**Rudder servo for small radio-controlled boats**

**Who needs it and why**
- Boat builders and owners need a spare servo that turns the receiver's command into a rudder angle.
- Rudders jam on weed and banks, and hands force them. The servo must survive both.

**Performance**
- 17 g class: 17 g with its lead.
- Stall torque 0.23 N m at 6 V. Steady pull 0.6 kg at the outermost link point.
- At least 500 degrees a second, unloaded, at 6 V.
- 90 degrees each way for pulses of 0.5 to 2.5 ms.
- Free play at the arm: 2 degrees at most.
- Supply 4.8 to 6 V from the receiver. No more than 1 A held at stall.
- Survives a jam while still commanded, and 0.5 N m by hand at the end of travel.

**Fit**
- Tray opening 28.5 x 13.5 mm, with two 2 mm screws 35 mm apart.
- At most 45 mm long overall, 23 mm below the tray's face and 18.5 mm above it.
- Arm sweeps within 15 mm of its axis and takes a 1 mm wire link.
- Output takes standard 20-tooth, 4.8 mm micro servo arms with a 2 mm screw.
- JR-type three-way plug, on at least 200 mm of free lead.

**Environment**
- Spray and bilge water, fresh or salt. No submersion.
- A tug on the lead must not reach the electrical joints.

**Business**
- 200,000 a year. A cheap product: cost decides between equals.
- We assemble in house, with a tool room and the hobby trade's usual suppliers: stampings, castings, cut gears, powder metal, turned parts, plastics and rubber, electronics, motors and fasteners.

The designer's answer:

### What a jammed rudder asks for

The sizing case is a jam at 6 V. The output gives 0.23 N m, which is 20 N at a link hole 11.5 mm out. The steady pull of 0.6 kg needs 5.9 N x 11.5 mm = 0.068 N m there. The second case is a hand: 0.5 N m must end in a solid stop, not in the gears.

The tray opening leaves a body of 28 x 13.4 mm. With 1 mm walls the inside is 11.4 mm wide, and that width decides the motor and the gears.

### A motor that stands beside the sensor

A round 12 mm motor doesn't fit in 11.4 mm. An N20 can, 12 mm one way and 10 mm across its flats, does. Lying down, it would need a face gear whose mesh depth has to be set in each case. I stand it upright, so all shafts are parallel and plain spur gears do.

The motor gives 1.5 mN m at stall and 25,600 rpm. With 3% lost in the feed and a train efficiency of 65%, 0.0015 x 0.97 x 263 x 0.65 = 0.249 N m. Taking off 0.018 N m of seal and bearing drag leaves 0.23.

### Getting 263 to 1 into 13.4 mm

Three stages would need 6.4 to 1 each. On 7 mm centres that means wheels about 12.3 mm across, with barely 0.5 mm a side left for wall and clearance. Four stages of 43:9, 40:10, 40:10 and 31:9 keep every wheel under 11.6 mm. The cover's wall is relieved to a 6 mm radius round them.

One shaft per wheel would put the output 6.5 + 3 x 7 = 27.5 mm from the motor, in a 28 mm body. So I fold the train back and forth. Gears 1 and 3 run loose on a middle pin, 7 mm from the output and 6.5 mm from the motor. Gear 2 runs loose on the sensor's shaft, under the output wheel. The stack climbs toward the output, so the cover is high only at that end.

### Why the teeth are hard steel

At the last mesh, 0.249 N m / 5.4 mm = 46 N. Over a 2.6 mm face, module 0.35 and a form factor of about a third, the tooth root bears 150 MPa. Acetal fails far below that. Even gear 1's pinion sees about 50 MPa, too much for warm acetal.

I estimate 1,400 MPa of contact stress at stall, still to be proved by a life test, so the four gears are stainless 420 at 50 HRC. Hobbing would be the usual way, but a hob that cuts a pinion right above its wheel also cuts the wheel. Metal injection moulding makes both in one piece at this volume. It asks for even sections, so the wheels are cored from below, and the gate lies in that recess.

The middle pin is hardened too: 49 N x 5.4 x 1.75 / 7.15 mm = 65 N mm, or about 380 MPa in 1.2 mm.

### Two bearings for the output

A cantilevered output would tilt its wheel in the mesh. I hold it between two bearings about 10 mm apart. The upper one is a turned brass bush in the cover. The lower one is the potentiometer's own brass bush, held by the gear deck. If the builder fits the arm pointing away from the pinion, link and tooth forces add to about 50 N on the upper land with the link in the outer hole, and 70 N in the inner one: 70 / (5 x 1.85) = 7.6 MPa.

The potentiometer's shaft is keyed and bonded into the output gear. It reads the output itself and serves as gear 2's axle, which saves a separate pin. Its 220 degrees cover the travel.

A lug on the output wheel meets two blocks in the cover at 95 degrees each way, 5 degrees past the commanded travel.

### A case that opens at both ends

A case split lengthwise would split the shaft seats. I use a middle case with a deck across it: motor, potentiometer and board go in from below, gears from above. The deck sets all three shaft lines in one moulding, and the gear cover holds the upper ends of two.

The three pieces are injection moulded in PBT with 30% glass, which takes up little water and so holds its bores. Four 1.4 x 23 mm screws run from the bottom cover into the gear cover and clamp the middle case.

The ears belong to the gear cover, so the upper bearing's load reaches the tray directly. At neutral the link pulls crosswise: 20 N x 13.9 / 6.7 mm = 41 N, or 21 N at each screw. At 3.5 mm from the wall that bends the 1.5 mm ear to about 15 MPa, or 26 MPa with the link in the inner hole.

The horn is moulded in PA6 with 30% glass. Its holes at 6.5, 9 and 11.5 mm let the builder choose the rudder's throw.

### Water, and the lead

An O-ring of 4.8 x 1 mm sits in the bush's counterbore, squeezed by 18%. The case seams have lips with a film of MS polymer, since silicone would foul brushes and wiper. The board is lacquered.

A TPU seal is moulded onto the lead and pinched in the lower seam. Its inner flange takes a tug to the wall. The lead is bought with a crimped JR plug, and about 240 mm is free.

### Board and control

The board lies under the motor, on two legs of the middle case. The motor's tags solder straight into it, and three thin wires rise to the potentiometer. After a second's jam the bridge switches off. A retry isn't in the model yet: for 0.2 s in every 5, it would draw 5.2 W x 0.2 / 5 = 0.2 W on average.

### Assembly and service

1. Glue in the motor and snap in the potentiometer.
2. Solder the lead and the potentiometer's wires, lay in the seal, glue the board and solder the motor.
3. Press in the middle pin, stack the gears with the thrust washer, and slide the O-ring onto the output gear.
4. Press the bush into the gear cover from inside, then fit that cover, the bottom cover and the screws.
5. Fit the horn at neutral.

The owner can change the horn. The rest is sealed and bonded, and is replaced whole.

### Check against the brief

- **Mass, 17 g:** missed. Case and screws 6.5, motor 5.5, board and sensor 1.6, lead 2.2, gears, pin and bush 4.3, horn 0.6: about 21 g by estimate. Steel gears are part of the price. No cheap change takes out 4 g, so I ask the buyer: may it weigh 21 g, or should it pull less, with a smaller motor and lighter gears?
- **Stall torque:** not shown. The sum gives the 0.23 N m asked, with no margin, on an assumed efficiency. The 65% efficiency is to be tested; if it is lower, the motor must be stronger.
- **Steady pull:** met in torque, 0.068 of 0.077 N m (a third of stall). Motor heating is to be tested.
- **Speed:** not shown. 583 degrees a second, or about 540 with the full drag, is only 8% over the 500 asked, and the drag is an estimate. It has to be measured; if the servo is slow, the motor must be faster, since a lower ratio would cost torque.
- **Travel:** met, 90 degrees each way.
- **Free play:** to be tested. I estimate 1.4 degrees.
- **Supply:** met, 4.8 to 6 V. Held at stall it draws 6 V / 6.87 ohms = 0.87 A, of 1 A allowed. A full-speed reversal briefly draws about 1.8 A.
- **Jam:** to be tested. There is no slip clutch, so a shock goes through the teeth.
- **Hand at the stop:** to be tested. 0.5 N m / 4.8 mm = 104 N on 1.2 x 0.95 mm, or 91 MPa on the plastic block.
- **Tray:** missed at the lead. The body and screw pattern fit. The cable seal stands 1.5 mm proud, so it must yield by 1 mm, and more where the lead bends down past it, as the servo goes in. That is too much for a stub moulded round three wires: seal and bend must sit in a recess of the end wall, and what this takes from the board has to be worked out.
- **Size:** met. 40.5 mm long (limit 45), 20.1 below the tray's face (23) and 16.4 above (18.5); the arm sweeps 13.5 (15).
- **Spline, screw, link, plug and lead:** met. 20 teeth at 4.8 mm, an M2 screw, 1.2 mm holes for the 1 mm wire, a three-way JR plug, and 240 mm of free lead where 200 is asked.
- **Spray and salt:** to be tested. The case and horn screws are exposed, and plated ones would rust first, so both are A4 stainless. How hard the softer case screws can be driven has to be tried.
- **Tug on the lead:** to be tested.
- **Cost:** not costed. Each moulded piece suits 200,000 a year.

The model below still has the proud seal, and weighs 21 g. I won't release it before the lead's recess is drawn, the buyer has answered on mass and the tests above are passed.

design.py (build123d, millimetres) builds the pieces and their assembly, and ends with product, the parts list, where each made piece names the folder of its shop programs. Its other words: bodies: what moves as one, the first standing still; joins: how the copies of a body hold; joints: a tree, each at 0 in the pose drawn; couples: gears, screws, belts and cables; cables: drawn only; order: each copy with the way it comes from, and how far; show: about six seconds of the product at work; stands: false if it is held, hung or bolted down; mounted: what a wall, door or bench holds; part_of: the larger machine; yearly: how many are made in a year; spec: the ratings, loads, sizes and flows of such a product; drives: what moves each axis; tools: tool points with their payload. Part 1 of 2:

FILE: design.py
"""Rudder servo of the 17 g class for a radio-controlled boat.

A brushed motor turns the horn through four spur stages, 263 to 1; a potentiometer under the output
tells the board where the horn stands. The gears are hardened steel, since the last teeth bear about
150 MPa when the rudder jams. The output wheel lies between two bearings 10 mm apart: the bush in the
cover, and the potentiometer's own bush in the deck. The case pieces have their origin in the bottom
face at the cable end; each gear has its own in the middle of its underside.
"""

from collections import namedtuple
from math import acos, copysign, cos, pi, prod, radians, sin, sqrt, tan

from build123d import *


# ---------------------------------------------------------------- case, outside
LENGTH = 28
WIDTH = 13.4
CORNER_R = 1.0
WALL = 1.0
FLOOR = 0.8  # of the bottom cover, which keeps clear of the board's tallest parts
DRAFT = 0.5
LOWER_SEAM = 6.7
UPPER_SEAM = 20.1
SEAM_BREAK = 0.12
HIGH_DECK = 30.5
HIGH_DECK_LENGTH = 14
LOW_DECK = 27.1
SLOPE_START, CREST_R = 18, 12
SHOULDER = 25
EDGE_R, SHOULDER_R, BOTTOM_R, TOWER_EDGE_R = 0.7, 0.5, 0.4, 0.9
TOWER_R = 3.5  # the round boss over the last pinion
PAD_TOP, PAD_END = 27.3, 26.3
PAD_WIDTH = 8.6
PAD_SLOPE = 28
EAR_SPAN = 40.5
EAR_THICK = 1.5
EAR_HOLE_PITCH, EAR_HOLE_D, EAR_SLOT = 35, 2.1, 1.2  # for a servo tray of 28.5 x 13.5 and 2 mm screws
NOTCH, NOTCH_DEPTH = 3.2, 1.2  # the corner recesses of the screw heads

# ---------------------------------------------------------------- case, inside
LIP_INSET, LIP_HEIGHT, LIP_PLAY = 0.56, 0.6, 0.06  # the play takes the sealant
SCREW_INSET = 1.7
SCREW_D, SCREW_LENGTH = 1.4, 23
SCREW_CLEAR_D, SCREW_PILOT_D, BOSS_R = 1.65, 1.15, 1.5
DECK_Z, DECK_THICK = 18.6, 1.0  # underside of the gear deck
RIB, RIB_LENGTH, RIB_PITCH, PARTITION = 1.0, 7, 4, 4
GEAR_ROOM_R, GEAR_ROOM_GAP = 6, 0.4  # the cover's wall is relieved round the wheels
INSIDE_R = 0.35
LEAD_IN, FINE_LEAD_IN = 0.3, 0.15

# ---------------------------------------------------------------- shaft lines
OUTPUT_X = 7
CENTRES = 7  # output to middle pin, under the round boss
MOTOR_CENTRES = 6.5  # middle pin to motor
PIN_X = OUTPUT_X + CENTRES
MOTOR_X = PIN_X + MOTOR_CENTRES
TRAVEL = 90  # each way, for pulses of 0.5 to 2.5 ms
STOP_ANGLE, STOP_SPAN, STOP_GAP = 95, 26, 0.25  # for 0.5 N m of a hand on the horn

# ---------------------------------------------------------------- gear train
PRESSURE_ANGLE = 20
Teeth = namedtuple("Teeth", "module count shift addendum")
# Each mesh has a contact ratio of 1.33 or more, and over 1.2 with its bearings' play taken up; no tip is under 0.33 modules wide.
PINION_0, WHEEL_1 = Teeth(0.25, 9, 0.45, 0.9), Teeth(0.25, 43, -0.45, 1)
PINION_1, WHEEL_2 = Teeth(0.28, 10, 0.4, 0.95), Teeth(0.28, 40, -0.4, 1)
PINION_2, WHEEL_3 = PINION_1, WHEEL_2
PINION_3, WHEEL_4 = Teeth(0.35, 9, 0.45, 0.9), Teeth(0.35, 31, -0.45, 1)
STAGES = [(PINION_0, WHEEL_1), (PINION_1, WHEEL_2), (PINION_2, WHEEL_3), (PINION_3, WHEEL_4)]
RATIOS = [wheel.count / pinion.count for pinion, wheel in STAGES]
BACKLASH = 0.08  # modules in each mesh, half off each gear
END_PLAY, WHEEL_GAP, RUNNING_PLAY = 0.05, 0.35, 0.03  # each stack has four times END_PLAY in all
GEAR_1_FACE, GEAR_2_FACE, GEAR_3_FACE, OUTPUT_FACE = 0.8, 1.0, 1.2, 2.6
GEAR_WEB, OUTPUT_WEB, RIM, HUB_D = 0.5, 0.8, 0.7, 3.6  # the wheels are cored from below; the rim lies under the teeth
WASHER_BORE, WASHER_D, WASHER_THICK = 1.6, 3.2, 0.2
GEAR_1_Z = 20.1
GEAR_2_Z = GEAR_1_Z + GEAR_1_FACE + WHEEL_GAP
GEAR_3_Z = GEAR_2_Z + GEAR_2_FACE + WHEEL_GAP
OUTPUT_Z = GEAR_3_Z + GEAR_3_FACE + WHEEL_GAP
WHEEL_TOP = OUTPUT_Z + OUTPUT_FACE
GEAR_3_TOP = WHEEL_TOP + WHEEL_GAP
SHAFT_BOSS_D = 2.6  # the bosses that hold the middle pin
PINION_Z, PINION_LENGTH, PINION_PRESS = 19.6, 2.0, 0.004  # a light fit, which keeps the brass elastic; the shaft's flat drives it
PIN_D, PIN_LENGTH, PIN_Z, PIN_PRESS, PIN_END_PLAY = 1.2, 10, 19, 0.01, 0.2
PIN_SEAT_D = PIN_D - PIN_PRESS

# ---------------------------------------------------------------- output, bush and horn
BUSH_D, BUSH_TOP = 6, 31.3
BUSH_BORE, BUSH_BODY_D, BUSH_STEP_Z, BUSH_PRESS, BUSH_CHAMFER = 5, 7.8, 29.7, 0.04, 0.1
BUSH_Z = WHEEL_TOP + 2 * END_PLAY
BUSH_BOSS_D, BUSH_BOSS_Z = 9.4, 28.2
# The O-ring lies on a collar of the output gear, in the bush's open counterbore; it is squeezed 18% and fills 77%.
RING_BORE, RING_CORD, GLAND_D, GLAND_HEIGHT, GLAND_Z, COLLAR_D = 4.8, 1, 6.6, 1.25, 28, 6.3
GLAND_MOUTH_D, RING_LEAD_IN = 7.1, 0.7  # the length of the 20 degree cones on bush and journal that the ring passes
JOURNAL_D, JOURNAL_TOP = BUSH_BORE - RUNNING_PLAY, BUSH_TOP - 0.1
LUG_R, LUG_HALF_ANGLE, LUG_HEIGHT = (4.2, 5.4), 15, 1.2
# the 20-tooth, 4.8 mm spline of micro servos (MG90S pattern), which their horns and servo savers fit
SPLINE_TEETH, SPLINE_D, SPLINE_ROOT_D, SPLINE_TOP, SPLINE_PLAY = 20, 4.8, 4.3, 33.9, 0.02
HORN_Z, HORN_TOP, HORN_HUB_D, HORN_EDGE_R, HORN_BLEND = 31.5, 36.5, 7.8, 0.4, 0.6
HORN_REACH = 13.5
ARM_Z, ARM_ROOT_TOP, ARM_TIP_TOP, ARM_BEVEL = 33, 35.6, 34.9, 0.6
ARM_ROOT_WIDTH, ARM_TIP_R = 5.6, 2
LINK_HOLES, LINK_HOLE_D = (6.5, 9, 11.5), 1.2  # for a wire link
HORN_WEB, HORN_RECESS_D = 0.9, 4.4
HORN_SCREW_D, HORN_SCREW_LENGTH = 2, 4
TAP_DRILL_D, TAP_DEPTH, TAP_DRILL_DEPTH = 1.6, 3.8, 4.5  # M2
SOCKET_DEPTH, SOCKET_ROUND, SOCKET_PLAY = 3.4, 1.2, 0.02  # for the potentiometer's shaft: round at the mouth, then with a flat

# ---------------------------------------------------------------- motor, potentiometer, board
MOTOR_D, MOTOR_FLATS, MOTOR_LENGTH = 12, 10, 15  # N20 can
MOTOR_BOSS_D, MOTOR_BOSS, MOTOR_SHAFT_D, MOTOR_SHAFT_FLAT = 4, 0.6, 1, 0.85  # a bearing boss at each end
MOTOR_TAG_R, MOTOR_TAG_HOLE_D = 4.2, 1.2
POT_D, POT_FLATS, POT_HEIGHT = 9.4, 8, 5.8
POT_BUSH_D, POT_BUSH_LENGTH, POT_BOSS_OPEN = 2.5, 2.5, 55  # its brass bush; the deck's boss round it is open by so many degrees each way to gear 1
POT_SHAFT_D, POT_SHAFT_FLAT, POT_SHAFT_TOP = 1.5, 1.2, OUTPUT_Z + SOCKET_DEPTH - 0.2
UNIT_PLAY, WIPER_FLOAT = 0.02, 0.15  # in the bearings of motor and potentiometer; along the wiper's axis, each way
POT_PEG_D, POT_PEG_Y, POT_PEG_PLAY = 1, 3.6, 0.06
POT_TAG_PITCH, POT_TAG_Y, POT_TAG_LENGTH = 1.8, 3.2, 2
HOOK_THICK, HOOK_WIDTH, HOOK_BARB, HOOK_NOSE, HOOK_WINDOW = 0.9, 2.4, 0.38, 1.1, 1.2
SEAT_PLAY, PILOT_PLAY, SEAT_END_PLAY = 0.12, 0.02, 0.15  # across ribs and hooks; round pilots; over barbs
BOARD_THICK, BOARD_GAP = 0.8, 0.25
BOARD_PLAY = 0.3  # over the bottom cover's ribs and ledges, for the board's glue, lacquer and thickness
MOTOR_GAP, BOSS_HOLE_D = 0.3, 4.4  # the board stands clear of the motor's brush cap, and has a hole round its rear boss
BOARD_TOP = DECK_Z - MOTOR_LENGTH - MOTOR_GAP
BOARD_Z = BOARD_TOP - BOARD_THICK
LEG_X, LEG_Y, LEG_THICK, LEG_WIDTH = 11.7, 4.1, 1.4, 2.4  # the two legs of the middle case that carry the board
PEG_HOLE_D, PEG_PLAY, PEG_LENGTH = 1, 0.06, 0.7
LEGS = [(LEG_X, side * LEG_Y) for side in (-1, 1)]
LEAD_PADS, LEAD_PAD_HOLE_D = [(8, k * 1.9) for k in (-1, 0, 1)], 0.7  # signal, supply, ground
POT_PADS, POT_PAD_HOLE_D = [(OUTPUT_X + k * POT_TAG_PITCH, -4.2) for k in (-1, 0, 1)], 0.6  # ground, wiper, 3.3 V
MOTOR_PADS = [(MOTOR_X + MOTOR_TAG_R, 0), (MOTOR_X - MOTOR_TAG_R, 0)]

# ---------------------------------------------------------------- lead, seal and plug
WIRE_D = 1.1
POT_WIRE_D, POT_WIRE_BEND = 0.6, 1.9
LEAD_SLACK = 0.5  # how far the lead arches between seal and board
EXIT_Z = 6.1
SEAL_PROUD = 1.5
SEAL_DOME = [(0.05, 6.8, 5.8), (-0.8, 6, 4.6), (-SEAL_PROUD, 4.6, 2.6)]  # x, width and height
SEAL_FLANGE, SEAL_FLANGE_THICK, SEAL_SQUEEZE = 0.8, 1.2, 0.15
EXIT_WIDTH, EXIT_HEIGHT, EXIT_R = 4.6, 2.4, 0.6
PLUG_LENGTH, PLUG_WIDTH, PLUG_THICK, PLUG_PITCH = 14, 7.9, 2.6, 2.54  # JR servo plug, for 0.64 mm square pins
PLUG_GRIP, PLUG_KEY = 4.9, 0.6
PLUG_AT, PLUG_HEADING, PLUG_LEAN, PLUG_RISE = (2.1, 58.8), 228, 14, 10
# The free lead, 240 long: x, y and z of its middle wire, and the lean of the ribbon about it.
LEAD = [(-4, 4, 6.5, 0), (-8.4, -0.5, 5.9, 0), (-14.6, -5.9, 4.8, 20), (-19.8, -12.5, 3.6, 20), (-23.6, -20, 2.5, 10),
        (-24.5, -28.3, 1.9, 0), (-22.1, -36.2, 1.7, 0), (-17.2, -42.9, 1.7, 0), (-9.8, -46.3, 1.7, 5), (-1.5, -45.9, 1.7, 5),
        (6.1, -42.8, 1.7, -5), (12.7, -37.8, 1.7, -20), (17.5, -31.1, 1.7, -30), (20.4, -23.4, 1.7, -40), (23.7, -15.8, 1.7, -50),
        (27.6, -8.6, 1.7, -50), (32.2, -1.6, 1.7, -40), (37.4, 4.6, 1.7, -30), (41.6, 11.6, 1.7, -20), (44.8, 19.3, 1.7, -5),
        (46.9, 27.3, 1.7, 10), (47.8, 35.5, 1.7, 15), (46.9, 43.8, 1.7, 10), (45.3, 51.8, 1.7, 5), (41.7, 59.1, 1.7, 10),
        (34.5, 63.2, 1.7, 25), (26.6, 65.5, 1.9, 25), (18.5, 66.3, 2.3, 25), (10.5, 64.7, 2.9, 25)]

SCREWS = [(x, side * (WIDTH / 2 - SCREW_INSET)) for x in (SCREW_INSET, LENGTH - SCREW_INSET) for side in (-1, 1)]
CORNERS = [(x, side * WIDTH / 2) for x in (0, LENGTH) for side in (-1, 1)]
DECK_HOLES = [(MOTOR_X, 0, MOTOR_BOSS_D + PILOT_PLAY), (OUTPUT_X, POT_PEG_Y, POT_PEG_D + POT_PEG_PLAY)]
BOSS_SIZE = SCREW_INSET + BOSS_R
DECK_TOP = DECK_Z + DECK_THICK
POT_Z = DECK_Z - POT_HEIGHT
BARB_Z = POT_Z - SEAT_END_PLAY
UP = (Align.CENTER, Align.CENTER, Align.MIN)
DOWN = (Align.CENTER, Align.CENTER, Align.MAX)


def level(z):
    return Plane.XY.offset(z)


def polar(r, angle):
    return r * cos(angle), r * sin(angle)


def tip_r(teeth):
    return teeth.module * (teeth.count / 2 + teeth.shift + teeth.addendum)


def root_r(teeth):
    return teeth.module * (teeth.count / 2 + teeth.shift - 1.25)


# ---------------------------------------------------------------- sketches and bodies that pieces share
def drafted(sketch, height, angle=DRAFT):
    """A level sketch, extruded up or down by height, that narrows by angle as it goes."""
    way = (0, 0, 1 if height > 0 else -1)
    solids = []
    for outline in sketch.faces():
        with BuildPart() as body:
            extrude(outline, amount=abs(height), dir=way)
            sides = [face for face in body.faces() if abs(face.normal_at().Z) < 0.5]
            draft(sides, Plane(origin=outline.center(), z_dir=way), angle)
        solids += body.solids()
    return Part(solids)


def involute(teeth, z, turn=0):
    """A spur gear's outline at height z, with round roots and one tooth at the angle turn."""
    alpha, pitch = radians(PRESSURE_ANGLE), 2 * pi / teeth.count
    base = teeth.module * teeth.count / 2 * cos(alpha)
    start = max(base, root_r(teeth) + 0.2 * teeth.module)
    at_base = (pi / 2 + 2 * teeth.shift * tan(alpha) - BACKLASH / 2) / teeth.count + tan(alpha) - alpha
    radii = [start + (tip_r(teeth) - start) * (k / 4) ** 1.5 for k in range(5)]
    flank = [(r, at_base - sqrt((r / base) ** 2 - 1) + acos(base / r)) for r in radii]
    with BuildSketch() as outline:
        with BuildLine():
            for k in range(teeth.count):
                middle = radians(turn) + k * pitch
                rising = [polar(r, middle - half) for r, half in flank]
                falling = [polar(r, middle + half) for r, half in reversed(flank)]
                Spline(rising)
                ThreePointArc(rising[-1], polar(tip_r(teeth), middle), falling[0])
                Spline(falling)
                ThreePointArc(falling[-1], polar(root_r(teeth), middle + pitch / 2), polar(start, middle + pitch - flank[0][1]))
        make_face()
    return Pos(0, 0, z) * outline.sketch


def serration(z, play=0):
    """The spline between output gear and horn."""
    pitch = 2 * pi / SPLINE_TEETH
    tooth = [(SPLINE_ROOT_D, -0.42), (SPLINE_D, -0.12), (SPLINE_D, 0.12), (SPLINE_ROOT_D, 0.42)]
    with BuildSketch(level(z)) as outline:
        Polygon(*[polar((d + play) / 2, (k + part) * pitch) for k in range(SPLINE_TEETH) for d, part in tooth], align=None)
    return outline.sketch


def sector(radii, start, end, z, x=0):
    """Part of a ring about (x, 0), between two angles."""
    inner, outer = ([polar(r, radians(a)) for a in (start, (start + end) / 2, end)] for r in radii)
    with BuildSketch(Plane(origin=(x, 0, z))) as outline:
        with BuildLine():
            Line(inner[0], outer[0])
            ThreePointArc(*outer)
            Line(outer[2], inner[2])
            ThreePointArc(*reversed(inner))
        make_face()
    return outline.sketch


def case_outline(z, inset=0, length=LENGTH):
    with BuildSketch(level(z)) as outline:
        with Locations((length / 2, 0)):
            RectangleRounded(length - 2 * inset, WIDTH - 2 * inset, CORNER_R - inset)
    return outline.sketch


def room_outline(z, wall=WALL, boss=BOSS_SIZE, corner=WALL / 2):
    """The inside of the case, between its four corner bosses."""
    with BuildSketch(level(z)) as outline:
        with Locations((LENGTH / 2, 0)):
            Rectangle(LENGTH - 2 * wall, WIDTH - 2 * wall)
        with Locations(*CORNERS):
            RectangleRounded(2 * boss, 2 * boss, boss - SCREW_INSET, mode=Mode.SUBTRACT)
        on_walls = [v for v in outline.vertices() if min(LENGTH / 2 - abs(v.X - LENGTH / 2), WIDTH / 2 - abs(v.Y)) < wall + 0.01]
        if corner:
            fillet(on_walls, corner)
    return outline.sketch


def hollow(sketch, depth, radius=INSIDE_R):
    """A drafted pocket with a rounded floor."""
    with BuildPart() as pocket:
        add(drafted(sketch, depth))
        fillet(pocket.edges().group_by(Axis.Z)[-1 if depth > 0 else 0], radius)
    return pocket.part


def screw_circles(z, d):
    with BuildSketch(level(z)) as holes:
        with Locations(*SCREWS):
            Circle(d / 2)
    return holes.sketch


def cable_exit(start=-1, depth=2 + WALL):
    """The window that the lower seam leaves for the cable seal."""
    with BuildPart() as window:
        with BuildSketch(Plane.YZ.offset(start)):
            with Locations((0, EXIT_Z)):
                RectangleRounded(EXIT_WIDTH, EXIT_HEIGHT, EXIT_R)
        extrude(amount=depth)
    return window.part


def hook_windows():
    """Openings in the deck, through which the mould forms the barbs of the potentiometer's hooks."""
    with BuildPart() as windows:
        with Locations(*[(OUTPUT_X + side * (POT_FLATS + SEAT_PLAY - HOOK_WINDOW) / 2, 0, BARB_Z) for side in (-1, 1)]):
            Box(HOOK_WINDOW, HOOK_WIDTH, DECK_TOP - BARB_Z, align=UP)
    return windows.part


def pad(inset=0):
    """The level pad between the sloping shoulders of the gear cover."""
    depth = PAD_TOP - SHOULDER + 0.3
    spread = depth * tan(radians(PAD_SLOPE))
    with BuildPart() as body:
        with BuildSketch(level(PAD_TOP - depth - inset)):
            with Locations(((HIGH_DECK_LENGTH + PAD_END) / 2, 0)):
                RectangleRounded(PAD_END - HIGH_DECK_LENGTH + 2 * (spread - inset), PAD_WIDTH + 2 * (spread - inset), spread + 0.4)
        extrude(amount=depth, taper=PAD_SLOPE)
    return body.part


def above_shoulders(drop=0):
    """All that lies over the gear cover's low deck and its slope."""
    fall = (LOW_DECK - SHOULDER) / (LENGTH - SLOPE_START)
    with BuildPart() as body:
        with BuildSketch(Plane.XZ) as section:
            Polygon((-1, LOW_DECK - drop), (SLOPE_START, LOW_DECK - drop), (LENGTH + 1, SHOULDER - fall - drop),
                    (LENGTH + 1, HIGH_DECK + 1), (-1, HIGH_DECK + 1), align=None)
            fillet([v for v in section.vertices() if 0 < v.X < LENGTH], CREST_R - drop)
        extrude(amount=WIDTH, both=True)
    return body.part


def disc(x, z, r):
    with BuildSketch(Plane(origin=(x, 0, z))) as outline:
        Circle(r)
    return outline.sketch


def gear_room():
    """The hollow of the gear cover"""
    height = HIGH_DECK - WALL - UPPER_SEAM
    bounds = hollow(room_outline(UPPER_SEAM), height)
    with BuildPart() as high:
        with Locations((HIGH_DECK_LENGTH - WALL, 0, UPPER_SEAM)):
            Box(HIGH_DECK_LENGTH, WIDTH, height + 1, align=(Align.MAX, Align.CENTER, Align.MIN))
    with BuildPart() as room:
        add(bounds)
        add(above_shoulders(WALL), mode=Mode.SUBTRACT)
        add(pad(WALL) & bounds)
        add(high.part & bounds)
        add(drafted(disc(PIN_X, UPPER_SEAM, TOWER_R - WALL + 0.1), height))
        for x, top in ((PIN_X, GEAR_3_Z + GEAR_3_FACE + GEAR_ROOM_GAP), (OUTPUT_X, WHEEL_TOP + STOP_GAP)):
            add(drafted(disc(x, UPPER_SEAM, GEAR_ROOM_R), top - UPPER_SEAM))
    return room.part


def lead_in(d, z, up=True, size=LEAD_IN):
    """The chamfer at the mouth of a hole at height z; up: the mouth opens upward."""
    with BuildPart() as cone:
        with Locations((0, 0, z)):
            if up:
                Cone(d / 2, d / 2 + size, size, align=DOWN)
            else:
                Cone(d / 2 + size, d / 2, size, align=UP)
    return cone.part


def end_chamfer(d, z, size, up=True):
    """What a chamfer takes off the end of a shaft or pinion at height z; up: it is the upper end."""
    way = 1 if up else -1
    with BuildPart() as ring:
        with BuildSketch(Plane.XZ):
            corners = [(d / 2 - size, z), (d / 2 + 0.1, z - way * (size + 0.1)), (d / 2 + 0.1, z)]
            Polygon(*corners[::way], align=None)
        revolve(axis=Axis.Z)
    return ring.part


# ---------------------------------------------------------------- case
def make_bottom_cover():
    with BuildPart() as cover:
        add(drafted(case_outline(LOWER_SEAM), -LOWER_SEAM))
        fillet(cover.edges().group_by(Axis.Z)[0], BOTTOM_R)
        chamfer(cover.edges().group_by(Axis.Z)[-1], SEAM_BREAK)
        # the hollow; ledges over the screw notches catch the board in a knock
        add(drafted(room_outline(LOWER_SEAM), BOARD_Z - BOARD_PLAY - LOWER_SEAM), mode=Mode.SUBTRACT)
        add(hollow(room_outline(LOWER_SEAM, boss=NOTCH + WALL), FLOOR - LOWER_SEAM), mode=Mode.SUBTRACT)
        # two ribs keep the board on its pegs
        with BuildSketch(level(FLOOR), mode=Mode.PRIVATE) as ribs:
            with Locations(*[(x, y + copysign(WALL / 2, y)) for x, y in LEGS]):
                Rectangle(RIB, LEG_WIDTH + WALL)
        add(drafted(ribs.sketch, BOARD_Z - BOARD_PLAY - FLOOR))
        extrude(case_outline(LOWER_SEAM, LIP_INSET - LIP_PLAY), amount=-LIP_HEIGHT, mode=Mode.SUBTRACT)
        with BuildSketch(mode=Mode.PRIVATE) as notches:
            with Locations(*CORNERS):
                RectangleRounded(2 * NOTCH, 2 * NOTCH, NOTCH - SCREW_INSET)
        add(drafted(notches.sketch, NOTCH_DEPTH), mode=Mode.SUBTRACT)
        add(drafted(screw_circles(LOWER_SEAM, SCREW_CLEAR_D), -LOWER_SEAM), mode=Mode.SUBTRACT)
        add(cable_exit(), mode=Mode.SUBTRACT)
    return cover.part


def make_middle_case():
    lip_z, lip_top = LOWER_SEAM - LIP_HEIGHT, UPPER_SEAM + LIP_HEIGHT
    pin_boss_top = GEAR_1_Z - END_PLAY
    with BuildPart() as case:
        add(drafted(case_outline(LOWER_SEAM), UPPER_SEAM - LOWER_SEAM))
        chamfer(case.edges().group_by(Axis.Z)[0] + case.edges().group_by(Axis.Z)[-1], SEAM_BREAK)
        # lips that locate the two covers
        extrude(case_outline(lip_z, LIP_INSET), amount=lip_top - lip_z)
        ends = case.edges().group_by(Axis.Z)
        chamfer(ends[0] + ends[-1], FINE_LEAD_IN)
        # motor room below the deck, gear well above it
        add(hollow(room_outline(lip_z), DECK_Z - lip_z), mode=Mode.SUBTRACT)
        add(hollow(room_outline(lip_top), DECK_TOP - lip_top), mode=Mode.SUBTRACT)
        # ribs on the motor's flats and far end, and the partition at its near end
        with BuildSketch(level(DECK_Z), mode=Mode.PRIVATE) as ribs:
            with Locations((MOTOR_X, 0)):
                with GridLocations(RIB_PITCH, MOTOR_FLATS + SEAT_PLAY + WALL, 2, 2):
                    Rectangle(RIB, WALL)
            with Locations((MOTOR_X + (MOTOR_D + SEAT_PLAY + WALL) / 2, 0)):
                Rectangle(WALL, RIB)
        add(drafted(ribs.sketch, -RIB_LENGTH))
        with BuildSketch(level(DECK_Z), mode=Mode.PRIVATE) as partition:
            with Locations((MOTOR_X - (MOTOR_D + SEAT_PLAY + WALL) / 2, 0)):
                Rectangle(WALL, WIDTH - WALL)
        add(drafted(partition.sketch, -PARTITION))
        # two legs, tied to the walls, with the pegs that locate the board
        with BuildSketch(level(DECK_Z), mode=Mode.PRIVATE) as legs:
            with Locations(*LEGS):
                Rectangle(LEG_THICK, LEG_WIDTH)
        add(drafted(legs.sketch, BOARD_TOP - DECK_Z))
        with BuildSketch(level(DECK_Z), mode=Mode.PRIVATE) as ties:
            with GridLocations(0, WIDTH - 2.5 * WALL, 1, 2):
                with Locations((LEG_X, 0)):
                    Rectangle(RIB, WALL)
        add(drafted(ties.sketch, LOWER_SEAM - DECK_Z))
        with Locations(*[(x, y, BOARD_TOP) for x, y in LEGS]):
            Cylinder((PEG_HOLE_D - PEG_PLAY) / 2, PEG_LENGTH, align=DOWN)
        chamfer(case.edges().group_by(Axis.Z)[0], FINE_LEAD_IN)
        # two hooks that hold the potentiometer against the deck by its flats
        inner = (POT_FLATS + SEAT_PLAY) / 2
        hook = [(inner, DECK_Z), (inner, BARB_Z), (inner - HOOK_BARB, BARB_Z), (inner - HOOK_BARB, BARB_Z - 0.2),
                (inner + 0.1, BARB_Z - HOOK_NOSE), (inner + HOOK_THICK - 0.1, BARB_Z - HOOK_NOSE), (inner + HOOK_THICK, DECK_Z)]
        with BuildSketch(Plane(origin=(OUTPUT_X, 0, 0), x_dir=(1, 0, 0), z_dir=(0, -1, 0))):
            Polygon(*hook, align=None)
            mirror(about=Plane.YZ)
        extrude(amount=HOOK_WIDTH / 2, both=True)
        add(hook_windows(), mode=Mode.SUBTRACT)
        # seat of the potentiometer's bush, which bears the output's lower end; the boss carries gear 2, and is open toward gear 1
        boss_height = GEAR_2_Z - END_PLAY - DECK_TOP
        with Locations((OUTPUT_X, 0, DECK_TOP)):
            Cone(POT_BUSH_D / 2 + WALL + 0.2, POT_BUSH_D / 2 + WALL, boss_height, align=UP)
        opening = sector((POT_BUSH_D / 4, POT_BUSH_D / 2 + 2 * WALL), -POT_BOSS_OPEN, POT_BOSS_OPEN, DECK_TOP, OUTPUT_X)
        extrude(opening, amount=boss_height, dir=(0, 0, 1), mode=Mode.SUBTRACT)
        with Locations((OUTPUT_X, 0, DECK_Z)):
            Cylinder((POT_BUSH_D + PILOT_PLAY) / 2, GEAR_2_Z - DECK_Z, align=UP, mode=Mode.SUBTRACT)
        add(Pos(OUTPUT_X, 0) * lead_in(POT_BUSH_D + PILOT_PLAY, DECK_Z, up=False, size=FINE_LEAD_IN), mode=Mode.SUBTRACT)
        # seat of the middle pin, pilot of the motor, and the hole that clocks the potentiometer
        with Locations((PIN_X, 0, DECK_TOP)):
            Cone(SHAFT_BOSS_D / 2 + 0.2, SHAFT_BOSS_D / 2, pin_boss_top - DECK_TOP, align=UP)
        with Locations((PIN_X, 0, PIN_Z)):
            Cylinder(PIN_SEAT_D / 2, pin_boss_top - PIN_Z, align=UP, mode=Mode.SUBTRACT)
        add(Pos(PIN_X, 0) * lead_in(PIN_SEAT_D, pin_boss_top, size=FINE_LEAD_IN), mode=Mode.SUBTRACT)
        for x, y, d in DECK_HOLES:
            with Locations((x, y, DECK_Z)):
                Cylinder(d / 2, DECK_THICK, align=UP, mode=Mode.SUBTRACT)
            add(Pos(x, y) * lead_in(d, DECK_Z, up=False, size=FINE_LEAD_IN), mode=Mode.SUBTRACT)
        # the screw holes taper from both ends
        for z, way in ((lip_z, 1), (lip_top, -1)):
            add(drafted(screw_circles(z, SCREW_CLEAR_D), way * (lip_top - lip_z) / 2), mode=Mode.SUBTRACT)
        add(cable_exit(), mode=Mode.SUBTRACT)
    return case.part


def make_gear_cover():
    ceiling = HIGH_DECK - WALL
    with BuildPart() as low:
        add(drafted(case_outline(UPPER_SEAM), HIGH_DECK - UPPER_SEAM))
        add(above_shoulders(), mode=Mode.SUBTRACT)
        rim = [e for e in low.edges() if e.bounding_box().min.Z > SHOULDER - 0.1]
        fillet([e for e in rim if not (CORNER_R < e.center().X < LENGTH - CORNER_R and abs(e.center().Y) < 1)], SHOULDER_R)
    with BuildPart() as high:
        add(drafted(case_outline(UPPER_SEAM, length=HIGH_DECK_LENGTH + 0.1), HIGH_DECK - UPPER_SEAM))
        fillet(high.edges().group_by(Axis.Z)[-1], EDGE_R)
    with BuildPart() as tower:
        with BuildSketch(Plane(origin=(PIN_X, 0, SHOULDER))):
            Circle(TOWER_R + 0.05)
        extrude(amount=HIGH_DECK - SHOULDER, taper=1)
        fillet(tower.edges().group_by(Axis.Z)[-1], TOWER_EDGE_R)
    with BuildPart() as ears:
        with BuildSketch(level(UPPER_SEAM)):
            with Locations((LENGTH / 2, 0)):
                RectangleRounded(EAR_SPAN, WIDTH, CORNER_R)
        extrude(amount=EAR_THICK, taper=DRAFT)
        with BuildSketch(level(UPPER_SEAM)):
            with Locations((LENGTH / 2, 0)):
                with GridLocations(EAR_HOLE_PITCH, 0, 2, 1):
                    Circle(EAR_HOLE_D / 2)
                with GridLocations(EAR_SPAN, 0, 2, 1):
                    Rectangle(EAR_SPAN - EAR_HOLE_PITCH, EAR_SLOT)
        extrude(amount=EAR_THICK, mode=Mode.SUBTRACT)
    with BuildPart() as cover:
        add([low.part, high.part, tower.part, pad(), ears.part])
        add(gear_room(), mode=Mode.SUBTRACT)
        extrude(case_outline(UPPER_SEAM, LIP_INSET - LIP_PLAY), amount=LIP_HEIGHT, mode=Mode.SUBTRACT)
        # seat of the output bush
        with Locations((OUTPUT_X, 0, BUSH_BOSS_Z)):
            Cylinder(BUSH_BOSS_D / 2, ceiling - BUSH_BOSS_Z, align=UP)
            Cylinder((BUSH_BODY_D - BUSH_PRESS) / 2, BUSH_STEP_Z - BUSH_BOSS_Z, align=UP, mode=Mode.SUBTRACT)
            Cylinder((BUSH_D - BUSH_PRESS) / 2, HIGH_DECK - BUSH_BOSS_Z, align=UP, mode=Mode.SUBTRACT)
        for d, z in ((BUSH_BODY_D, BUSH_BOSS_Z), (BUSH_D, BUSH_STEP_Z)):
            add(Pos(OUTPUT_X, 0) * lead_in(d - BUSH_PRESS, z, up=False, size=FINE_LEAD_IN), mode=Mode.SUBTRACT)
        # upper seat of the middle pin
        socket_z = GEAR_3_TOP + 2 * END_PLAY
        with Locations((PIN_X, 0, socket_z)):
            Cone(SHAFT_BOSS_D / 2, SHAFT_BOSS_D / 2 + 0.1, ceiling - socket_z, align=UP)
            Cylinder(PIN_SEAT_D / 2, PIN_Z + PIN_LENGTH + PIN_END_PLAY - socket_z, align=UP, mode=Mode.SUBTRACT)
        add(Pos(PIN_X, 0) * lead_in(PIN_SEAT_D, socket_z, up=False), mode=Mode.SUBTRACT)
        # two blocks that stop the lug of the output gear
        stop, stop_z = 180 - STOP_ANGLE - LUG_HALF_ANGLE, WHEEL_TOP + STOP_GAP
        for start, end in ((stop - STOP_SPAN, stop), (-stop, STOP_SPAN - stop)):
            extrude(sector((LUG_R[0], WIDTH / 2 - 0.4), start, end, stop_z, OUTPUT_X), amount=ceiling - stop_z, dir=(0, 0, 1))
        # pilot holes of the case screws
        mouth, past_tip = UPPER_SEAM + LIP_HEIGHT, NOTCH_DEPTH + SCREW_LENGTH + 0.5
        add(drafted(screw_circles(mouth, SCREW_PILOT_D), past_tip - mouth), mode=Mode.SUBTRACT)
        for x, y in SCREWS:
            add(Pos(x, y) * lead_in(SCREW_PILOT_D, mouth, up=False, size=FINE_LEAD_IN), mode=Mode.SUBTRACT)
    return cover.part


def lead_section(x):
    """The three wires side by side, and the webs between them."""
    with BuildSketch(Plane.YZ.offset(x)) as outline:
        with GridLocations(WIRE_D, 0, 3, 1):
            Circle(WIRE_D / 2)
        Rectangle(2 * WIRE_D, WIRE_D / 2)
    return outline.sketch


def make_cable_seal():
    """Seal and strain relief, moulded on the lead and fused to its jacket; drawn unsqueezed. x = 0 is the outside of the case."""
    neck = WALL - SEAL_DOME[0][0]
    with BuildPart() as seal:
        for x, width, height in SEAL_DOME:
            with BuildSketch(Plane.YZ.offset(x)):
                RectangleRounded(width, height, 0.45 * height)
        loft()
        # the neck, and the inner flange that takes a pull on the lead to the case's wall
        with BuildSketch(Plane.YZ.offset(SEAL_DOME[0][0])):
            RectangleRounded(EXIT_WIDTH + 2 * SEAL_SQUEEZE, EXIT_HEIGHT + 2 * SEAL_SQUEEZE, EXIT_R + SEAL_SQUEEZE)
        extrude(amount=neck - SEAL_DOME[0][0])
        with BuildSketch(Plane.YZ.offset(neck)):
            RectangleRounded(EXIT_WIDTH + 2 * SEAL_FLANGE, EXIT_HEIGHT + 2 * SEAL_FLANGE, EXIT_R + SEAL_FLANGE)
        extrude(amount=SEAL_FLANGE_THICK)
        extrude(lead_section(0), amount=2 * SEAL_PROUD, both=True, mode=Mode.SUBTRACT)
    return seal.part


# ---------------------------------------------------------------- gear train
def coring(wheel, depth):
    """The recess under a wheel, between hub and rim; the mould's gate lies in it, clear of all that runs"""
    with BuildPart() as recess:
        with BuildSketch():
            Circle(root_r(wheel) - RIM)
            Circle(HUB_D / 2, mode=Mode.SUBTRACT)
        extrude(amount=depth, taper=3)
    return recess.part


def compound_gear(wheel, face, pinion, height, shaft_d, pinion_turn):
    """A wheel with the next stage's pinion on top, loose on its shaft; the sintered bore holds 0.5%, or 0.008"""
    bore = shaft_d + RUNNING_PLAY
    with BuildPart() as gear:
        extrude(involute(wheel, 0), amount=face)
        extrude(involute(pinion, face, pinion_turn), amount=height - face)
        add(end_chamfer(2 * tip_r(pinion), height, FINE_LEAD_IN), mode=Mode.SUBTRACT)
        add(coring(wheel, face - GEAR_WEB), mode=Mode.SUBTRACT)
        Cylinder(bore / 2, height, align=UP, mode=Mode.SUBTRACT)
        add(lead_in(bore, 0, up=False, size=FINE_LEAD_IN), mode=Mode.SUBTRACT)
    return gear.part


def make_gear_1():
    return compound_gear(WHEEL_1, GEAR_1_FACE, PINION_1, GEAR_3_Z - END_PLAY - GEAR_1_Z, PIN_D, 180 / PINION_1.count)


def make_gear_2():
    return compound_gear(WHEEL_2, GEAR_2_FACE, PINION_2, OUTPUT_Z - END_PLAY - GEAR_2_Z, POT_SHAFT_D, 180 / PINION_2.count)


def make_gear_3():
    return compound_gear(WHEEL_3, GEAR_3_FACE, PINION_3, GEAR_3_TOP - GEAR_3_Z, PIN_D, 0)


def make_output_gear():
    collar, journal_top, top = (z - OUTPUT_Z for z in (GLAND_Z, JOURNAL_TOP, SPLINE_TOP))
    socket_d = POT_SHAFT_D + SOCKET_PLAY
    with BuildPart() as gear:
        extrude(involute(WHEEL_4, 0), amount=OUTPUT_FACE)
        add(coring(WHEEL_4, OUTPUT_FACE - OUTPUT_WEB), mode=Mode.SUBTRACT)
        # the hub stands back by the thrust washer
        Cylinder(root_r(WHEEL_4) - 2 * RIM, WASHER_THICK, align=UP, mode=Mode.SUBTRACT)
        # the O-ring's collar, the journal with its cone for the ring, stop lug and spline
        with Locations((0, 0, OUTPUT_FACE)):
            Cylinder(COLLAR_D / 2, collar - OUTPUT_FACE, align=UP)
            Cylinder(JOURNAL_D / 2, journal_top - OUTPUT_FACE, align=UP)
        with Locations((0, 0, journal_top)):
            Cone(JOURNAL_D / 2, SPLINE_ROOT_D / 2 + 0.05, RING_LEAD_IN, align=UP)
        extrude(sector(LUG_R, 180 - LUG_HALF_ANGLE, 180 + LUG_HALF_ANGLE, OUTPUT_FACE), amount=LUG_HEIGHT, dir=(0, 0, 1))
        extrude(serration(journal_top), amount=top - journal_top)
        add(end_chamfer(SPLINE_D, top, LEAD_IN), mode=Mode.SUBTRACT)
        # blind thread of the horn screw, and the socket of the potentiometer's shaft
        with Locations((0, 0, top)):
            Hole(HORN_SCREW_D / 2, TAP_DEPTH)
            Hole(TAP_DRILL_D / 2, TAP_DRILL_DEPTH)
        add(lead_in(HORN_SCREW_D, top, size=FINE_LEAD_IN), mode=Mode.SUBTRACT)
        Cylinder(socket_d / 2, SOCKET_DEPTH, align=UP, mode=Mode.SUBTRACT)
        with Locations((0, POT_SHAFT_FLAT + SOCKET_PLAY - socket_d / 2, SOCKET_ROUND)):
            Box(socket_d, socket_d / 2, SOCKET_DEPTH - SOCKET_ROUND, align=(Align.CENTER, Align.MIN, Align.MIN))
        add(lead_in(socket_d, WASHER_THICK, up=False, size=FINE_LEAD_IN), mode=Mode.SUBTRACT)
    return gear.part


def make_output_bush():
    """The output's upper bearing; its skirt closes over the O-ring. The body's knurl, drawn plain, bites into the cover; only the rim shows."""
    length, step, gland = (z - BUSH_Z for z in (BUSH_TOP, BUSH_STEP_Z, GLAND_Z + GLAND_HEIGHT))
    bore, rim, body, c = BUSH_BORE / 2, BUSH_D / 2, BUSH_BODY_D / 2, BUSH_CHAMFER
    with BuildPart() as bush:
        with BuildSketch(Plane.XZ):
            Polygon((GLAND_MOUTH_D / 2, 0), (body, 0), (body, step - c), (body - c, step), (rim, step), (rim, length - 2 * c), (rim - c, length),
                    (bore, length), (bore, gland + c), (bore + c, gland), (GLAND_D / 2, gland), (GLAND_D / 2, RING_LEAD_IN), align=None)
        revolve(axis=Axis.Z)
    return bush.part


def make_horn():
    """Its origin is in the underside of the hub; the arm points along x."""
    height, parting, socket = HORN_TOP - HORN_Z, ARM_Z + ARM_BEVEL - HORN_Z, SPLINE_TOP - HORN_Z
    hub_r, lean = HORN_HUB_D / 2, tan(radians(1))
    with BuildSketch(level(parting)) as plan:
        with BuildLine():
            tip = HORN_REACH - ARM_TIP_R
            nose = acos((ARM_ROOT_WIDTH / 2 - ARM_TIP_R) / tip)
            for side in (-1, 1):
                Line(polar(ARM_ROOT_WIDTH / 2, side * nose), Vector(tip, 0) + polar(ARM_TIP_R, side * nose))
            ThreePointArc(Vector(tip, 0) + polar(ARM_TIP_R, -nose), (HORN_REACH, 0), Vector(tip, 0) + polar(ARM_TIP_R, nose))
            Line(polar(ARM_ROOT_WIDTH / 2, -nose), polar(ARM_ROOT_WIDTH / 2, nose))
        make_face()
    with BuildPart() as arm:
        extrude(plan.sketch, amount=height - parting, dir=(0, 0, 1), taper=1)
        # its back falls toward the tip, and rises into the hub in a blend
        root, tip_top, crown = ARM_ROOT_TOP - HORN_Z, ARM_TIP_TOP - HORN_Z, height - HORN_EDGE_R / 2
        with BuildSketch(Plane.XZ) as back:
            Polygon((0, 0), (HORN_REACH, 0), (HORN_REACH, tip_top), (hub_r + HORN_BLEND / 2, root), (hub_r - HORN_BLEND, crown), (0, crown), align=None)
            fillet([v for v in back.vertices() if hub_r < v.X < tip], 2 * HORN_BLEND)
        revolve(axis=Axis.Z, mode=Mode.INTERSECT)
        back_face = max((face for face in arm.faces() if face.center().Z > tip_top), key=lambda face: face.area)
        fillet([e for e in back_face.edges() if (e @ 0.5).X > 2 * hub_r], 0.25)
        extrude(plan.sketch, amount=ARM_BEVEL, dir=(0, 0, -1), taper=30)
    with BuildPart() as horn:
        with BuildSketch(Plane.XZ) as section:
            Polygon((0, 0), (hub_r - parting * lean, 0), (hub_r, parting), (hub_r - (height - parting) * lean, height), (0, height), align=None)
            fillet([v for v in section.vertices() if v.X > 1 and abs(v.Y - parting) > 1], HORN_EDGE_R)
        revolve(axis=Axis.Z)
        add(arm.part)
        # splined socket, screw recess and link holes
        extrude(serration(0, SPLINE_PLAY), amount=socket, mode=Mode.SUBTRACT)
        add(lead_in(SPLINE_ROOT_D - 0.1, 0, up=False, size=0.45), mode=Mode.SUBTRACT)
        with Locations((0, 0, height)):
            CounterBoreHole(HORN_SCREW_D / 2 + 0.1, HORN_RECESS_D / 2, height - socket - HORN_WEB)
        with Locations(*[(r, 0, height) for r in LINK_HOLES]):
            Hole(LINK_HOLE_D / 2)
    return horn.part


def board_outline():
    """Seen from the parts' side; the board is fitted with that side down"""
    with BuildSketch() as outline:
        add(room_outline(0, WALL + BOARD_GAP, BOSS_SIZE + BOARD_GAP, corner=0))
        with Locations((MOTOR_X, 0)):
            Circle(BOSS_HOLE_D / 2, mode=Mode.SUBTRACT)
        with Locations(*LEGS):
            Circle(PEG_HOLE_D / 2, mode=Mode.SUBTRACT)
    return outline.sketch


def make_control_board():
    with BuildPart() as board:
        extrude(board_outline(), amount=BOARD_THICK)
        for pads, d in ((LEAD_PADS, LEAD_PAD_HOLE_D), (POT_PADS, POT_PAD_HOLE_D), (MOTOR_PADS, MOTOR_TAG_HOLE_D)):
            with Locations(*[(x, -y, BOARD_THICK) for x, y in pads]):
                Hole(d / 2)
    return board.part


# ---------------------------------------------------------------- bought parts
ARMATURE_D, ARMATURE_Z = 7.6, (-11, -1.5)


def make_motor():
    """Can, magnets and brush cap; the origin is in the front face"""
    with BuildPart() as motor:
        with BuildSketch():
            Circle(MOTOR_D / 2)
            Rectangle(MOTOR_D + 1, MOTOR_FLATS, mode=Mode.INTERSECT)
        extrude(amount=-MOTOR_LENGTH)
        chamfer(motor.edges().group_by(Axis.Z)[-1], LEAD_IN)
        with Locations((0, 0, MOTOR_BOSS)):
            Cylinder(MOTOR_BOSS_D / 2, MOTOR_LENGTH + 2 * MOTOR_BOSS, align=DOWN)
        with Locations(*[(x - MOTOR_X, y, -MOTOR_LENGTH) for x, y in MOTOR_PADS]):
            Box(0.25, 0.9, MOTOR_GAP + BOARD_THICK + 0.5, align=DOWN)
        with Locations((0, 0, ARMATURE_Z[0] - 0.1)):
            Cylinder(ARMATURE_D / 2 + 0.2, ARMATURE_Z[1] - ARMATURE_Z[0] + 0.2, align=UP, mode=Mode.SUBTRACT)
        with Locations((0, 0, MOTOR_BOSS)):
            Hole((MOTOR_SHAFT_D + UNIT_PLAY) / 2, MOTOR_LENGTH + MOTOR_BOSS)
    return motor.part


def motor_flat(z):
    """What the flat takes off the motor's shaft, from the height z to its end."""
    with BuildPart() as flat:
        with Locations((0, MOTOR_SHAFT_FLAT - MOTOR_SHAFT_D / 2, z)):
            Box(MOTOR_SHAFT_D, MOTOR_SHAFT_D / 4, PINION_LENGTH, align=(Align.CENTER, Align.MIN, Align.MIN))
    return flat.part


def make_motor_rotor():
    with BuildPart() as rotor:
        with Locations((0, 0, PINION_Z + PINION_LENGTH - DECK_Z)):
            Cylinder(MOTOR_SHAFT_D / 2, PINION_Z + PINION_LENGTH - DECK_Z + MOTOR_LENGTH - 0.1, align=DOWN)
        chamfer(rotor.edges().group_by(Axis.Z)[-1], 0.1)
        add(motor_flat(PINION_Z - DECK_Z), mode=Mode.SUBTRACT)
        with Locations((0, 0, ARMATURE_Z[0])):
            Cylinder(ARMATURE_D / 2, ARMATURE_Z[1] - ARMATURE_Z[0], align=UP)
    return rotor.part


def make_motor_pinion():
    """The motor's maker presses it on"""
    with BuildPart() as pinion:
        extrude(involute(PINION_0, 0), amount=PINION_LENGTH)
        add(end_chamfer(2 * tip_r(PINION_0), PINION_LENGTH, FINE_LEAD_IN), mode=Mode.SUBTRACT)
        Cylinder((MOTOR_SHAFT_D - PINION_PRESS) / 2, PINION_LENGTH, align=UP, mode=Mode.SUBTRACT)
        add(motor_flat(0))
        add(lead_in(MOTOR_SHAFT_D, 0, up=False, size=FINE_LEAD_IN), mode=Mode.SUBTRACT)
    return pinion.part


WIPER_D, WIPER_Z = 6, (-3, -1.2)


def make_potentiometer():
    """The origin is in the face that lies against the deck"""
    with BuildPart() as pot:
        with BuildSketch():
            Circle(POT_D / 2)
            Rectangle(POT_FLATS, POT_D + 1, mode=Mode.INTERSECT)
        extrude(amount=-POT_HEIGHT)
        chamfer(pot.edges().group_by(Axis.Z)[-1], LEAD_IN)
        Cylinder(POT_BUSH_D / 2, POT_BUSH_LENGTH, align=UP)
        chamfer(pot.edges().group_by(Axis.Z)[-1], FINE_LEAD_IN)
        with Locations((0, POT_PEG_Y)):
            Cylinder(POT_PEG_D / 2, DECK_THICK - 0.1, align=UP)
        with Locations((0, POT_TAG_Y, -POT_HEIGHT)):
            with GridLocations(POT_TAG_PITCH, 0, 3, 1):
                Box(0.9, 0.25, POT_TAG_LENGTH, align=DOWN)
        with Locations((0, 0, WIPER_Z[0] - WIPER_FLOAT)):
            Cylinder(WIPER_D / 2 + 0.2, WIPER_Z[1] - WIPER_Z[0] + 2 * WIPER_FLOAT, align=UP, mode=Mode.SUBTRACT)
            Cylinder((POT_SHAFT_D + UNIT_PLAY) / 2, GEAR_2_Z - POT_Z, align=UP, mode=Mode.SUBTRACT)
    return pot.part


def make_potentiometer_shaft():
    with BuildPart() as shaft:
        with Locations((0, 0, WIPER_Z[0])):
            Cylinder(WIPER_D / 2, WIPER_Z[1] - WIPER_Z[0], align=UP)
            Cylinder(POT_SHAFT_D / 2, POT_SHAFT_TOP - DECK_Z - WIPER_Z[0], align=UP)
        chamfer(shaft.edges().group_by(Axis.Z)[-1], FINE_LEAD_IN)
        with Locations((0, POT_SHAFT_FLAT - POT_SHAFT_D / 2, OUTPUT_Z + SOCKET_ROUND - 0.2 - DECK_Z)):
            Box(POT_SHAFT_D, POT_SHAFT_D, POT_SHAFT_TOP - OUTPUT_Z, align=(Align.CENTER, Align.MIN, Align.MIN), mode=Mode.SUBTRACT)
    return shaft.part


def make_middle_pin():
    with BuildPart() as pin:
        Cylinder(PIN_D / 2, PIN_LENGTH, align=UP)
        chamfer(pin.edges().filter_by(GeomType.CIRCLE), PIN_D / 10)
    return pin.part


def make_thrust_washer():
    with BuildPart() as washer:
        with BuildSketch():
            Circle(WASHER_D / 2)
            Circle(WASHER_BORE / 2, mode=Mode.SUBTRACT)
        extrude(amount=WASHER_THICK)
    return washer.part


def make_output_seal():
    with BuildPart() as ring:
        Torus((RING_BORE + RING_CORD) / 2, RING_CORD / 2)
    return ring.part


def pan_screw(d, length, head_d, head, point, tip_d):
    """Pan head with a cross recess; the origin is under the head."""
    with BuildPart() as screw:
        with BuildSketch(Plane.XZ):
            Polygon((0, -length), (tip_d / 2, -length), (d / 2, point - length), (d / 2, 0), (head_d / 2, 0), (head_d / 2, 0.55 * head),
                    (0.33 * head_d, head), (0, head), align=None)
        revolve(axis=Axis.Z)
        with BuildSketch(level(head)):
            Rectangle(d, 0.22 * d)
            Rectangle(0.22 * d, d)
        extrude(amount=-0.45 * d, mode=Mode.SUBTRACT)
    return screw.part


def make_case_screw():
    return pan_screw(SCREW_D, SCREW_LENGTH, head_d=2.66, head=1.16, point=1.12, tip_d=0.3)


def make_horn_screw():
    return pan_screw(HORN_SCREW_D, HORN_SCREW_LENGTH, head_d=4, head=1.6, point=0.24, tip_d=1.5)


CONTACT_BOX, CONTACT_SIZE = (8.8, 13.2), 1.5

def make_plug_housing():
    """x runs from the wire end to the mouth; the two chamfered edges are its key."""
    ways = [k * PLUG_PITCH for k in (-1, 0, 1)]
    with BuildPart() as plug:
        with BuildSketch(Plane.YZ):
            RectangleRounded(PLUG_WIDTH, PLUG_THICK, 0.15)
        extrude(amount=PLUG_GRIP)
        with BuildSketch(Plane.YZ.offset(PLUG_GRIP)) as nose:
            Rectangle(PLUG_WIDTH - 0.3, PLUG_THICK)
            chamfer(nose.vertices().group_by(Axis.Y)[-1], PLUG_KEY)
        extrude(amount=PLUG_LENGTH - PLUG_GRIP)
        with Locations(*[(0, y, 0) for y in ways]):
            Box(CONTACT_BOX[1], CONTACT_SIZE + 0.1, CONTACT_SIZE + 0.1, align=(Align.MIN, Align.CENTER, Align.CENTER), mode=Mode.SUBTRACT)
        for x, size in ((CONTACT_BOX[1], 0.9), (PLUG_LENGTH, 1.6)):
            with BuildSketch(Plane.YZ.offset(x)) as mouth:
                with GridLocations(PLUG_PITCH, 0, 3, 1):
                    Rectangle(size, size)
            extrude(amount=PLUG_LENGTH - CONTACT_BOX[1] if size < 1 else -0.3, mode=Mode.SUBTRACT)
        # a window beside each latch tongue
        with BuildSketch(level(-PLUG_THICK / 2)):
            with Locations(*[(CONTACT_BOX[0] - 0.5, y) for y in ways]):
                Rectangle(6, CONTACT_SIZE + 0.1)
            with Locations(*[(CONTACT_BOX[0] - 2, y) for y in ways]):
                Rectangle(4, 1, mode=Mode.SUBTRACT)
        extrude(amount=PLUG_THICK / 2, mode=Mode.SUBTRACT)
        with Locations(*[(CONTACT_BOX[0] - 0.4, y, -CONTACT_SIZE / 2 + 0.1) for y in ways]):
            Box(0.8, 1, 0.5)
    return plug.part


def make_plug_contact():
    """Socket, neck and crimp barrel"""
    with BuildPart() as contact:
        with BuildSketch(Plane.YZ.offset(CONTACT_BOX[0])):
            Rectangle(CONTACT_SIZE, CONTACT_SIZE)
            Rectangle(0.64, 0.64, mode=Mode.SUBTRACT)
        extrude(amount=CONTACT_BOX[1] - CONTACT_BOX[0])
        with BuildSketch(Plane.YZ.offset(1)):
            Rectangle(CONTACT_SIZE, CONTACT_SIZE)
            Circle(WIRE_D / 2, mode=Mode.SUBTRACT)
        extrude(amount=3.5)
        with Locations((4.5, 0, CONTACT_SIZE / 2)):
            Box(CONTACT_BOX[0] - 4.5, CONTACT_SIZE, 0.2, align=(Align.MIN, Align.CENTER, Align.MAX))
    return contact.part


# ---------------------------------------------------------------- places and wiring
ON_ITS_SIDE = Location((0, 0, WIDTH / 2), (-90, 0, 0))
ABOVE, BELOW = [0, 1, 0], [0, -1, 0]  # toward the gear cover, toward the bottom cover


def point(x, y, z):
    """A point of the case, in the product's frame."""
    return [x, z, WIDTH / 2 - y]


def at(x=0, y=0, z=0, turn=(0, 0, 0)):
    return ON_ITS_SIDE * Location((x, y, z), turn)


heading, rise = radians(PLUG_HEADING), radians(PLUG_RISE)
plug_along = Vector(*polar(cos(rise), heading), sin(rise))
plug_across = Vector(*polar(sin(rise), heading), -cos(rise)).rotate(Axis((0, 0, 0), plug_along), -PLUG_LEAN)
plug_height = (PLUG_WIDTH * abs(plug_across.Z) + PLUG_THICK * abs(plug_along.cross(plug_across).Z)) / 2
PLUG_PLANE = Plane(origin=(*PLUG_AT, plug_height), x_dir=plug_along, z_dir=plug_along.cross(plug_across))


def lead_wire(way):
    """From its pad, over an arch of slack and through the seal, to its contact; way -1 is the signal, 0 the supply, 1 ground."""
    (x, y), crown = LEAD_PADS[way + 1], EXIT_Z + LEAD_SLACK
    through = [["case", point(x, y, BOARD_TOP), ABOVE],
               ["case", point(x - (crown - BOARD_TOP), (y + way * WIRE_D) / 2, crown), [-1, 0, 0]],
               ["case", point(WALL + SEAL_FLANGE_THICK, way * WIRE_D, EXIT_Z), [-1, 0, 0]],
               ["case", point(0.4 - SEAL_PROUD, way * WIRE_D, EXIT_Z), [-1, 0, 0]]]
    line = [Vector(point(-SEAL_PROUD, 0, EXIT_Z)), *(Vector(row[:3]) for row in LEAD), PLUG_PLANE.from_local_coords((-3, 0, 0))]
    for before, here, after, (*_, lean) in zip(line, line[1:], line[2:], LEAD):
        along = ((here - before).normalized() + (after - here).normalized()).normalized()
        across = Vector(-along.Y, along.X, 0) * sin(radians(lean)) + Vector(0, 0, -cos(radians(lean)))
        through.append(["case", list(here + across * way * WIRE_D), list(along)])
    for x in (0, 3):
        through.append(["case", list(PLUG_PLANE.from_local_coords((x, way * PLUG_PITCH, 0))), list(plug_along)])
    return through


def pot_wire(way):
    """From its pad, across over the lead, to the potentiometer's tag; way -1 is ground, 0 the wiper, 1 the 3.3 V rail."""
    (x, y), tag_z = POT_PADS[way + 1], POT_Z - POT_TAG_LENGTH
    across, bend = tag_z - POT_WIRE_BEND, POT_WIRE_BEND
    run = [(y, BOARD_TOP, ABOVE), (y, across - bend, ABOVE), (y + bend, across, [0, 0, -1]),
           (POT_TAG_Y - bend, across, [0, 0, -1]), (POT_TAG_Y, tag_z, ABOVE)]
    return [["case", point(x, y, z), along] for y, z, along in run]


if __name__ == "__main__":
    case_screw, contact = make_case_screw(), make_plug_contact()
    assembly = Compound(children=[
        at() * make_middle_case(),  # Middle case-1
        at() * make_gear_cover(),  # Gear cover-1
        at() * make_bottom_cover(),  # Bottom cover-1
        *[at(x, y, NOTCH_DEPTH, (180, 0, 0)) * case_screw for x, y in SCREWS],  # Case screw
        at(MOTOR_X, 0, DECK_Z) * make_motor(),  # Motor-1
        at(MOTOR_X, 0, DECK_Z) * make_motor_rotor(),  # Motor rotor-1
        at(MOTOR_X, 0, PINION_Z) * make_motor_pinion(),  # Motor pinion-1
        at(PIN_X, 0, PIN_Z) * make_middle_pin(),  # Middle pin-1
        at(PIN_X, 0, GEAR_1_Z) * make_gear_1(),  # Gear 1-1
        at(OUTPUT_X, 0, GEAR_2_Z) * make_gear_2(),  # Gear 2-1
        at(PIN_X, 0, GEAR_3_Z) * make_gear_3(),  # Gear 3-1
        at(OUTPUT_X, 0, OUTPUT_Z) * make_thrust_washer(),  # Thrust washer-1
        at(OUTPUT_X, 0, OUTPUT_Z) * make_output_gear(),  # Output gear-1
        at(OUTPUT_X, 0, BUSH_Z) * make_output_bush(),  # Output bush-1
        at(OUTPUT_X, 0, GLAND_Z + GLAND_HEIGHT / 2) * make_output_seal(),  # Output seal-1
        at(OUTPUT_X, 0, HORN_Z) * make_horn(),  # Horn-1
        at(OUTPUT_X, 0, SPLINE_TOP + HORN_WEB) * make_horn_screw(),  # Horn screw-1
        at(OUTPUT_X, 0, DECK_Z) * make_potentiometer(),  # Potentiometer-1
        at(OUTPUT_X, 0, DECK_Z) * make_potentiometer_shaft(),  # Potentiometer shaft-1
        at(0, 0, BOARD_TOP, (180, 0, 0)) * make_control_board(),  # Control board-1
        at(0, 0, EXIT_Z) * make_cable_seal(),  # Cable seal-1
        PLUG_PLANE.location * make_plug_housing(),  # Plug housing-1
        *[PLUG_PLANE.location * Pos(0, way * PLUG_PITCH) * contact for way in (-1, 0, 1)],  # Plug contact
    ])

VOLTS, MOTOR_RPM, MOTOR_STALL, MOTOR_STALL_AMPS, EFFICIENCY = 6, 25600, 0.0015, 0.9, 0.65  # torques in N m
MOTOR_OHMS, FEED_OHMS = VOLTS / MOTOR_STALL_AMPS, 0.2  # the bridge and the lead have 0.1 ohms each
GEARED_TORQUE = MOTOR_STALL * MOTOR_OHMS / (MOTOR_OHMS + FEED_OHMS) * prod(RATIOS) * EFFICIENCY
OUTPUT_DRAG = 0.018  # of the O-ring, and of the bush under 50 N at stall
STALL_TORQUE = round(GEARED_TORQUE - OUTPUT_DRAG, 2)  # 0.23 N m
GEAR_STEEL, GEAR_HRC = "stainless steel 420", 50  # tempered at 200 C, which keeps it stainless
MOTOR = (f"N20 brushed DC motor {VOLTS} V {MOTOR_STALL_AMPS} A, {MOTOR_RPM} rpm, {1000 * MOTOR_STALL:g} mN m at stall, "
         f"with its brass pinion of {PINION_0.count} teeth, module {PINION_0.module}")
POT = f"servo potentiometer 5k linear, 220 degrees, with a hardened {POT_SHAFT_D} mm shaft in a brass bush"  # the shaft is also the axle of gear 2
PLUG = "JR servo plug, 3 ways at 2.54 mm, 3 A, crimped on a 28 AWG lead"
LINK_POINT = point(OUTPUT_X + LINK_HOLES[-1], 0, (ARM_Z + ARM_TIP_TOP) / 2)  # where the rudder's wire link hooks in
BLACK = "#151d27 plastic"


def spindle(name, x, z, **more):
    return {"name": name, "type": "hinge", "on": "case", "moves": name, "at": point(x, 0, z), "axis": ABOVE, **more}


product = {
    "name": "RC boat rudder servo",
    "yearly": 200000,
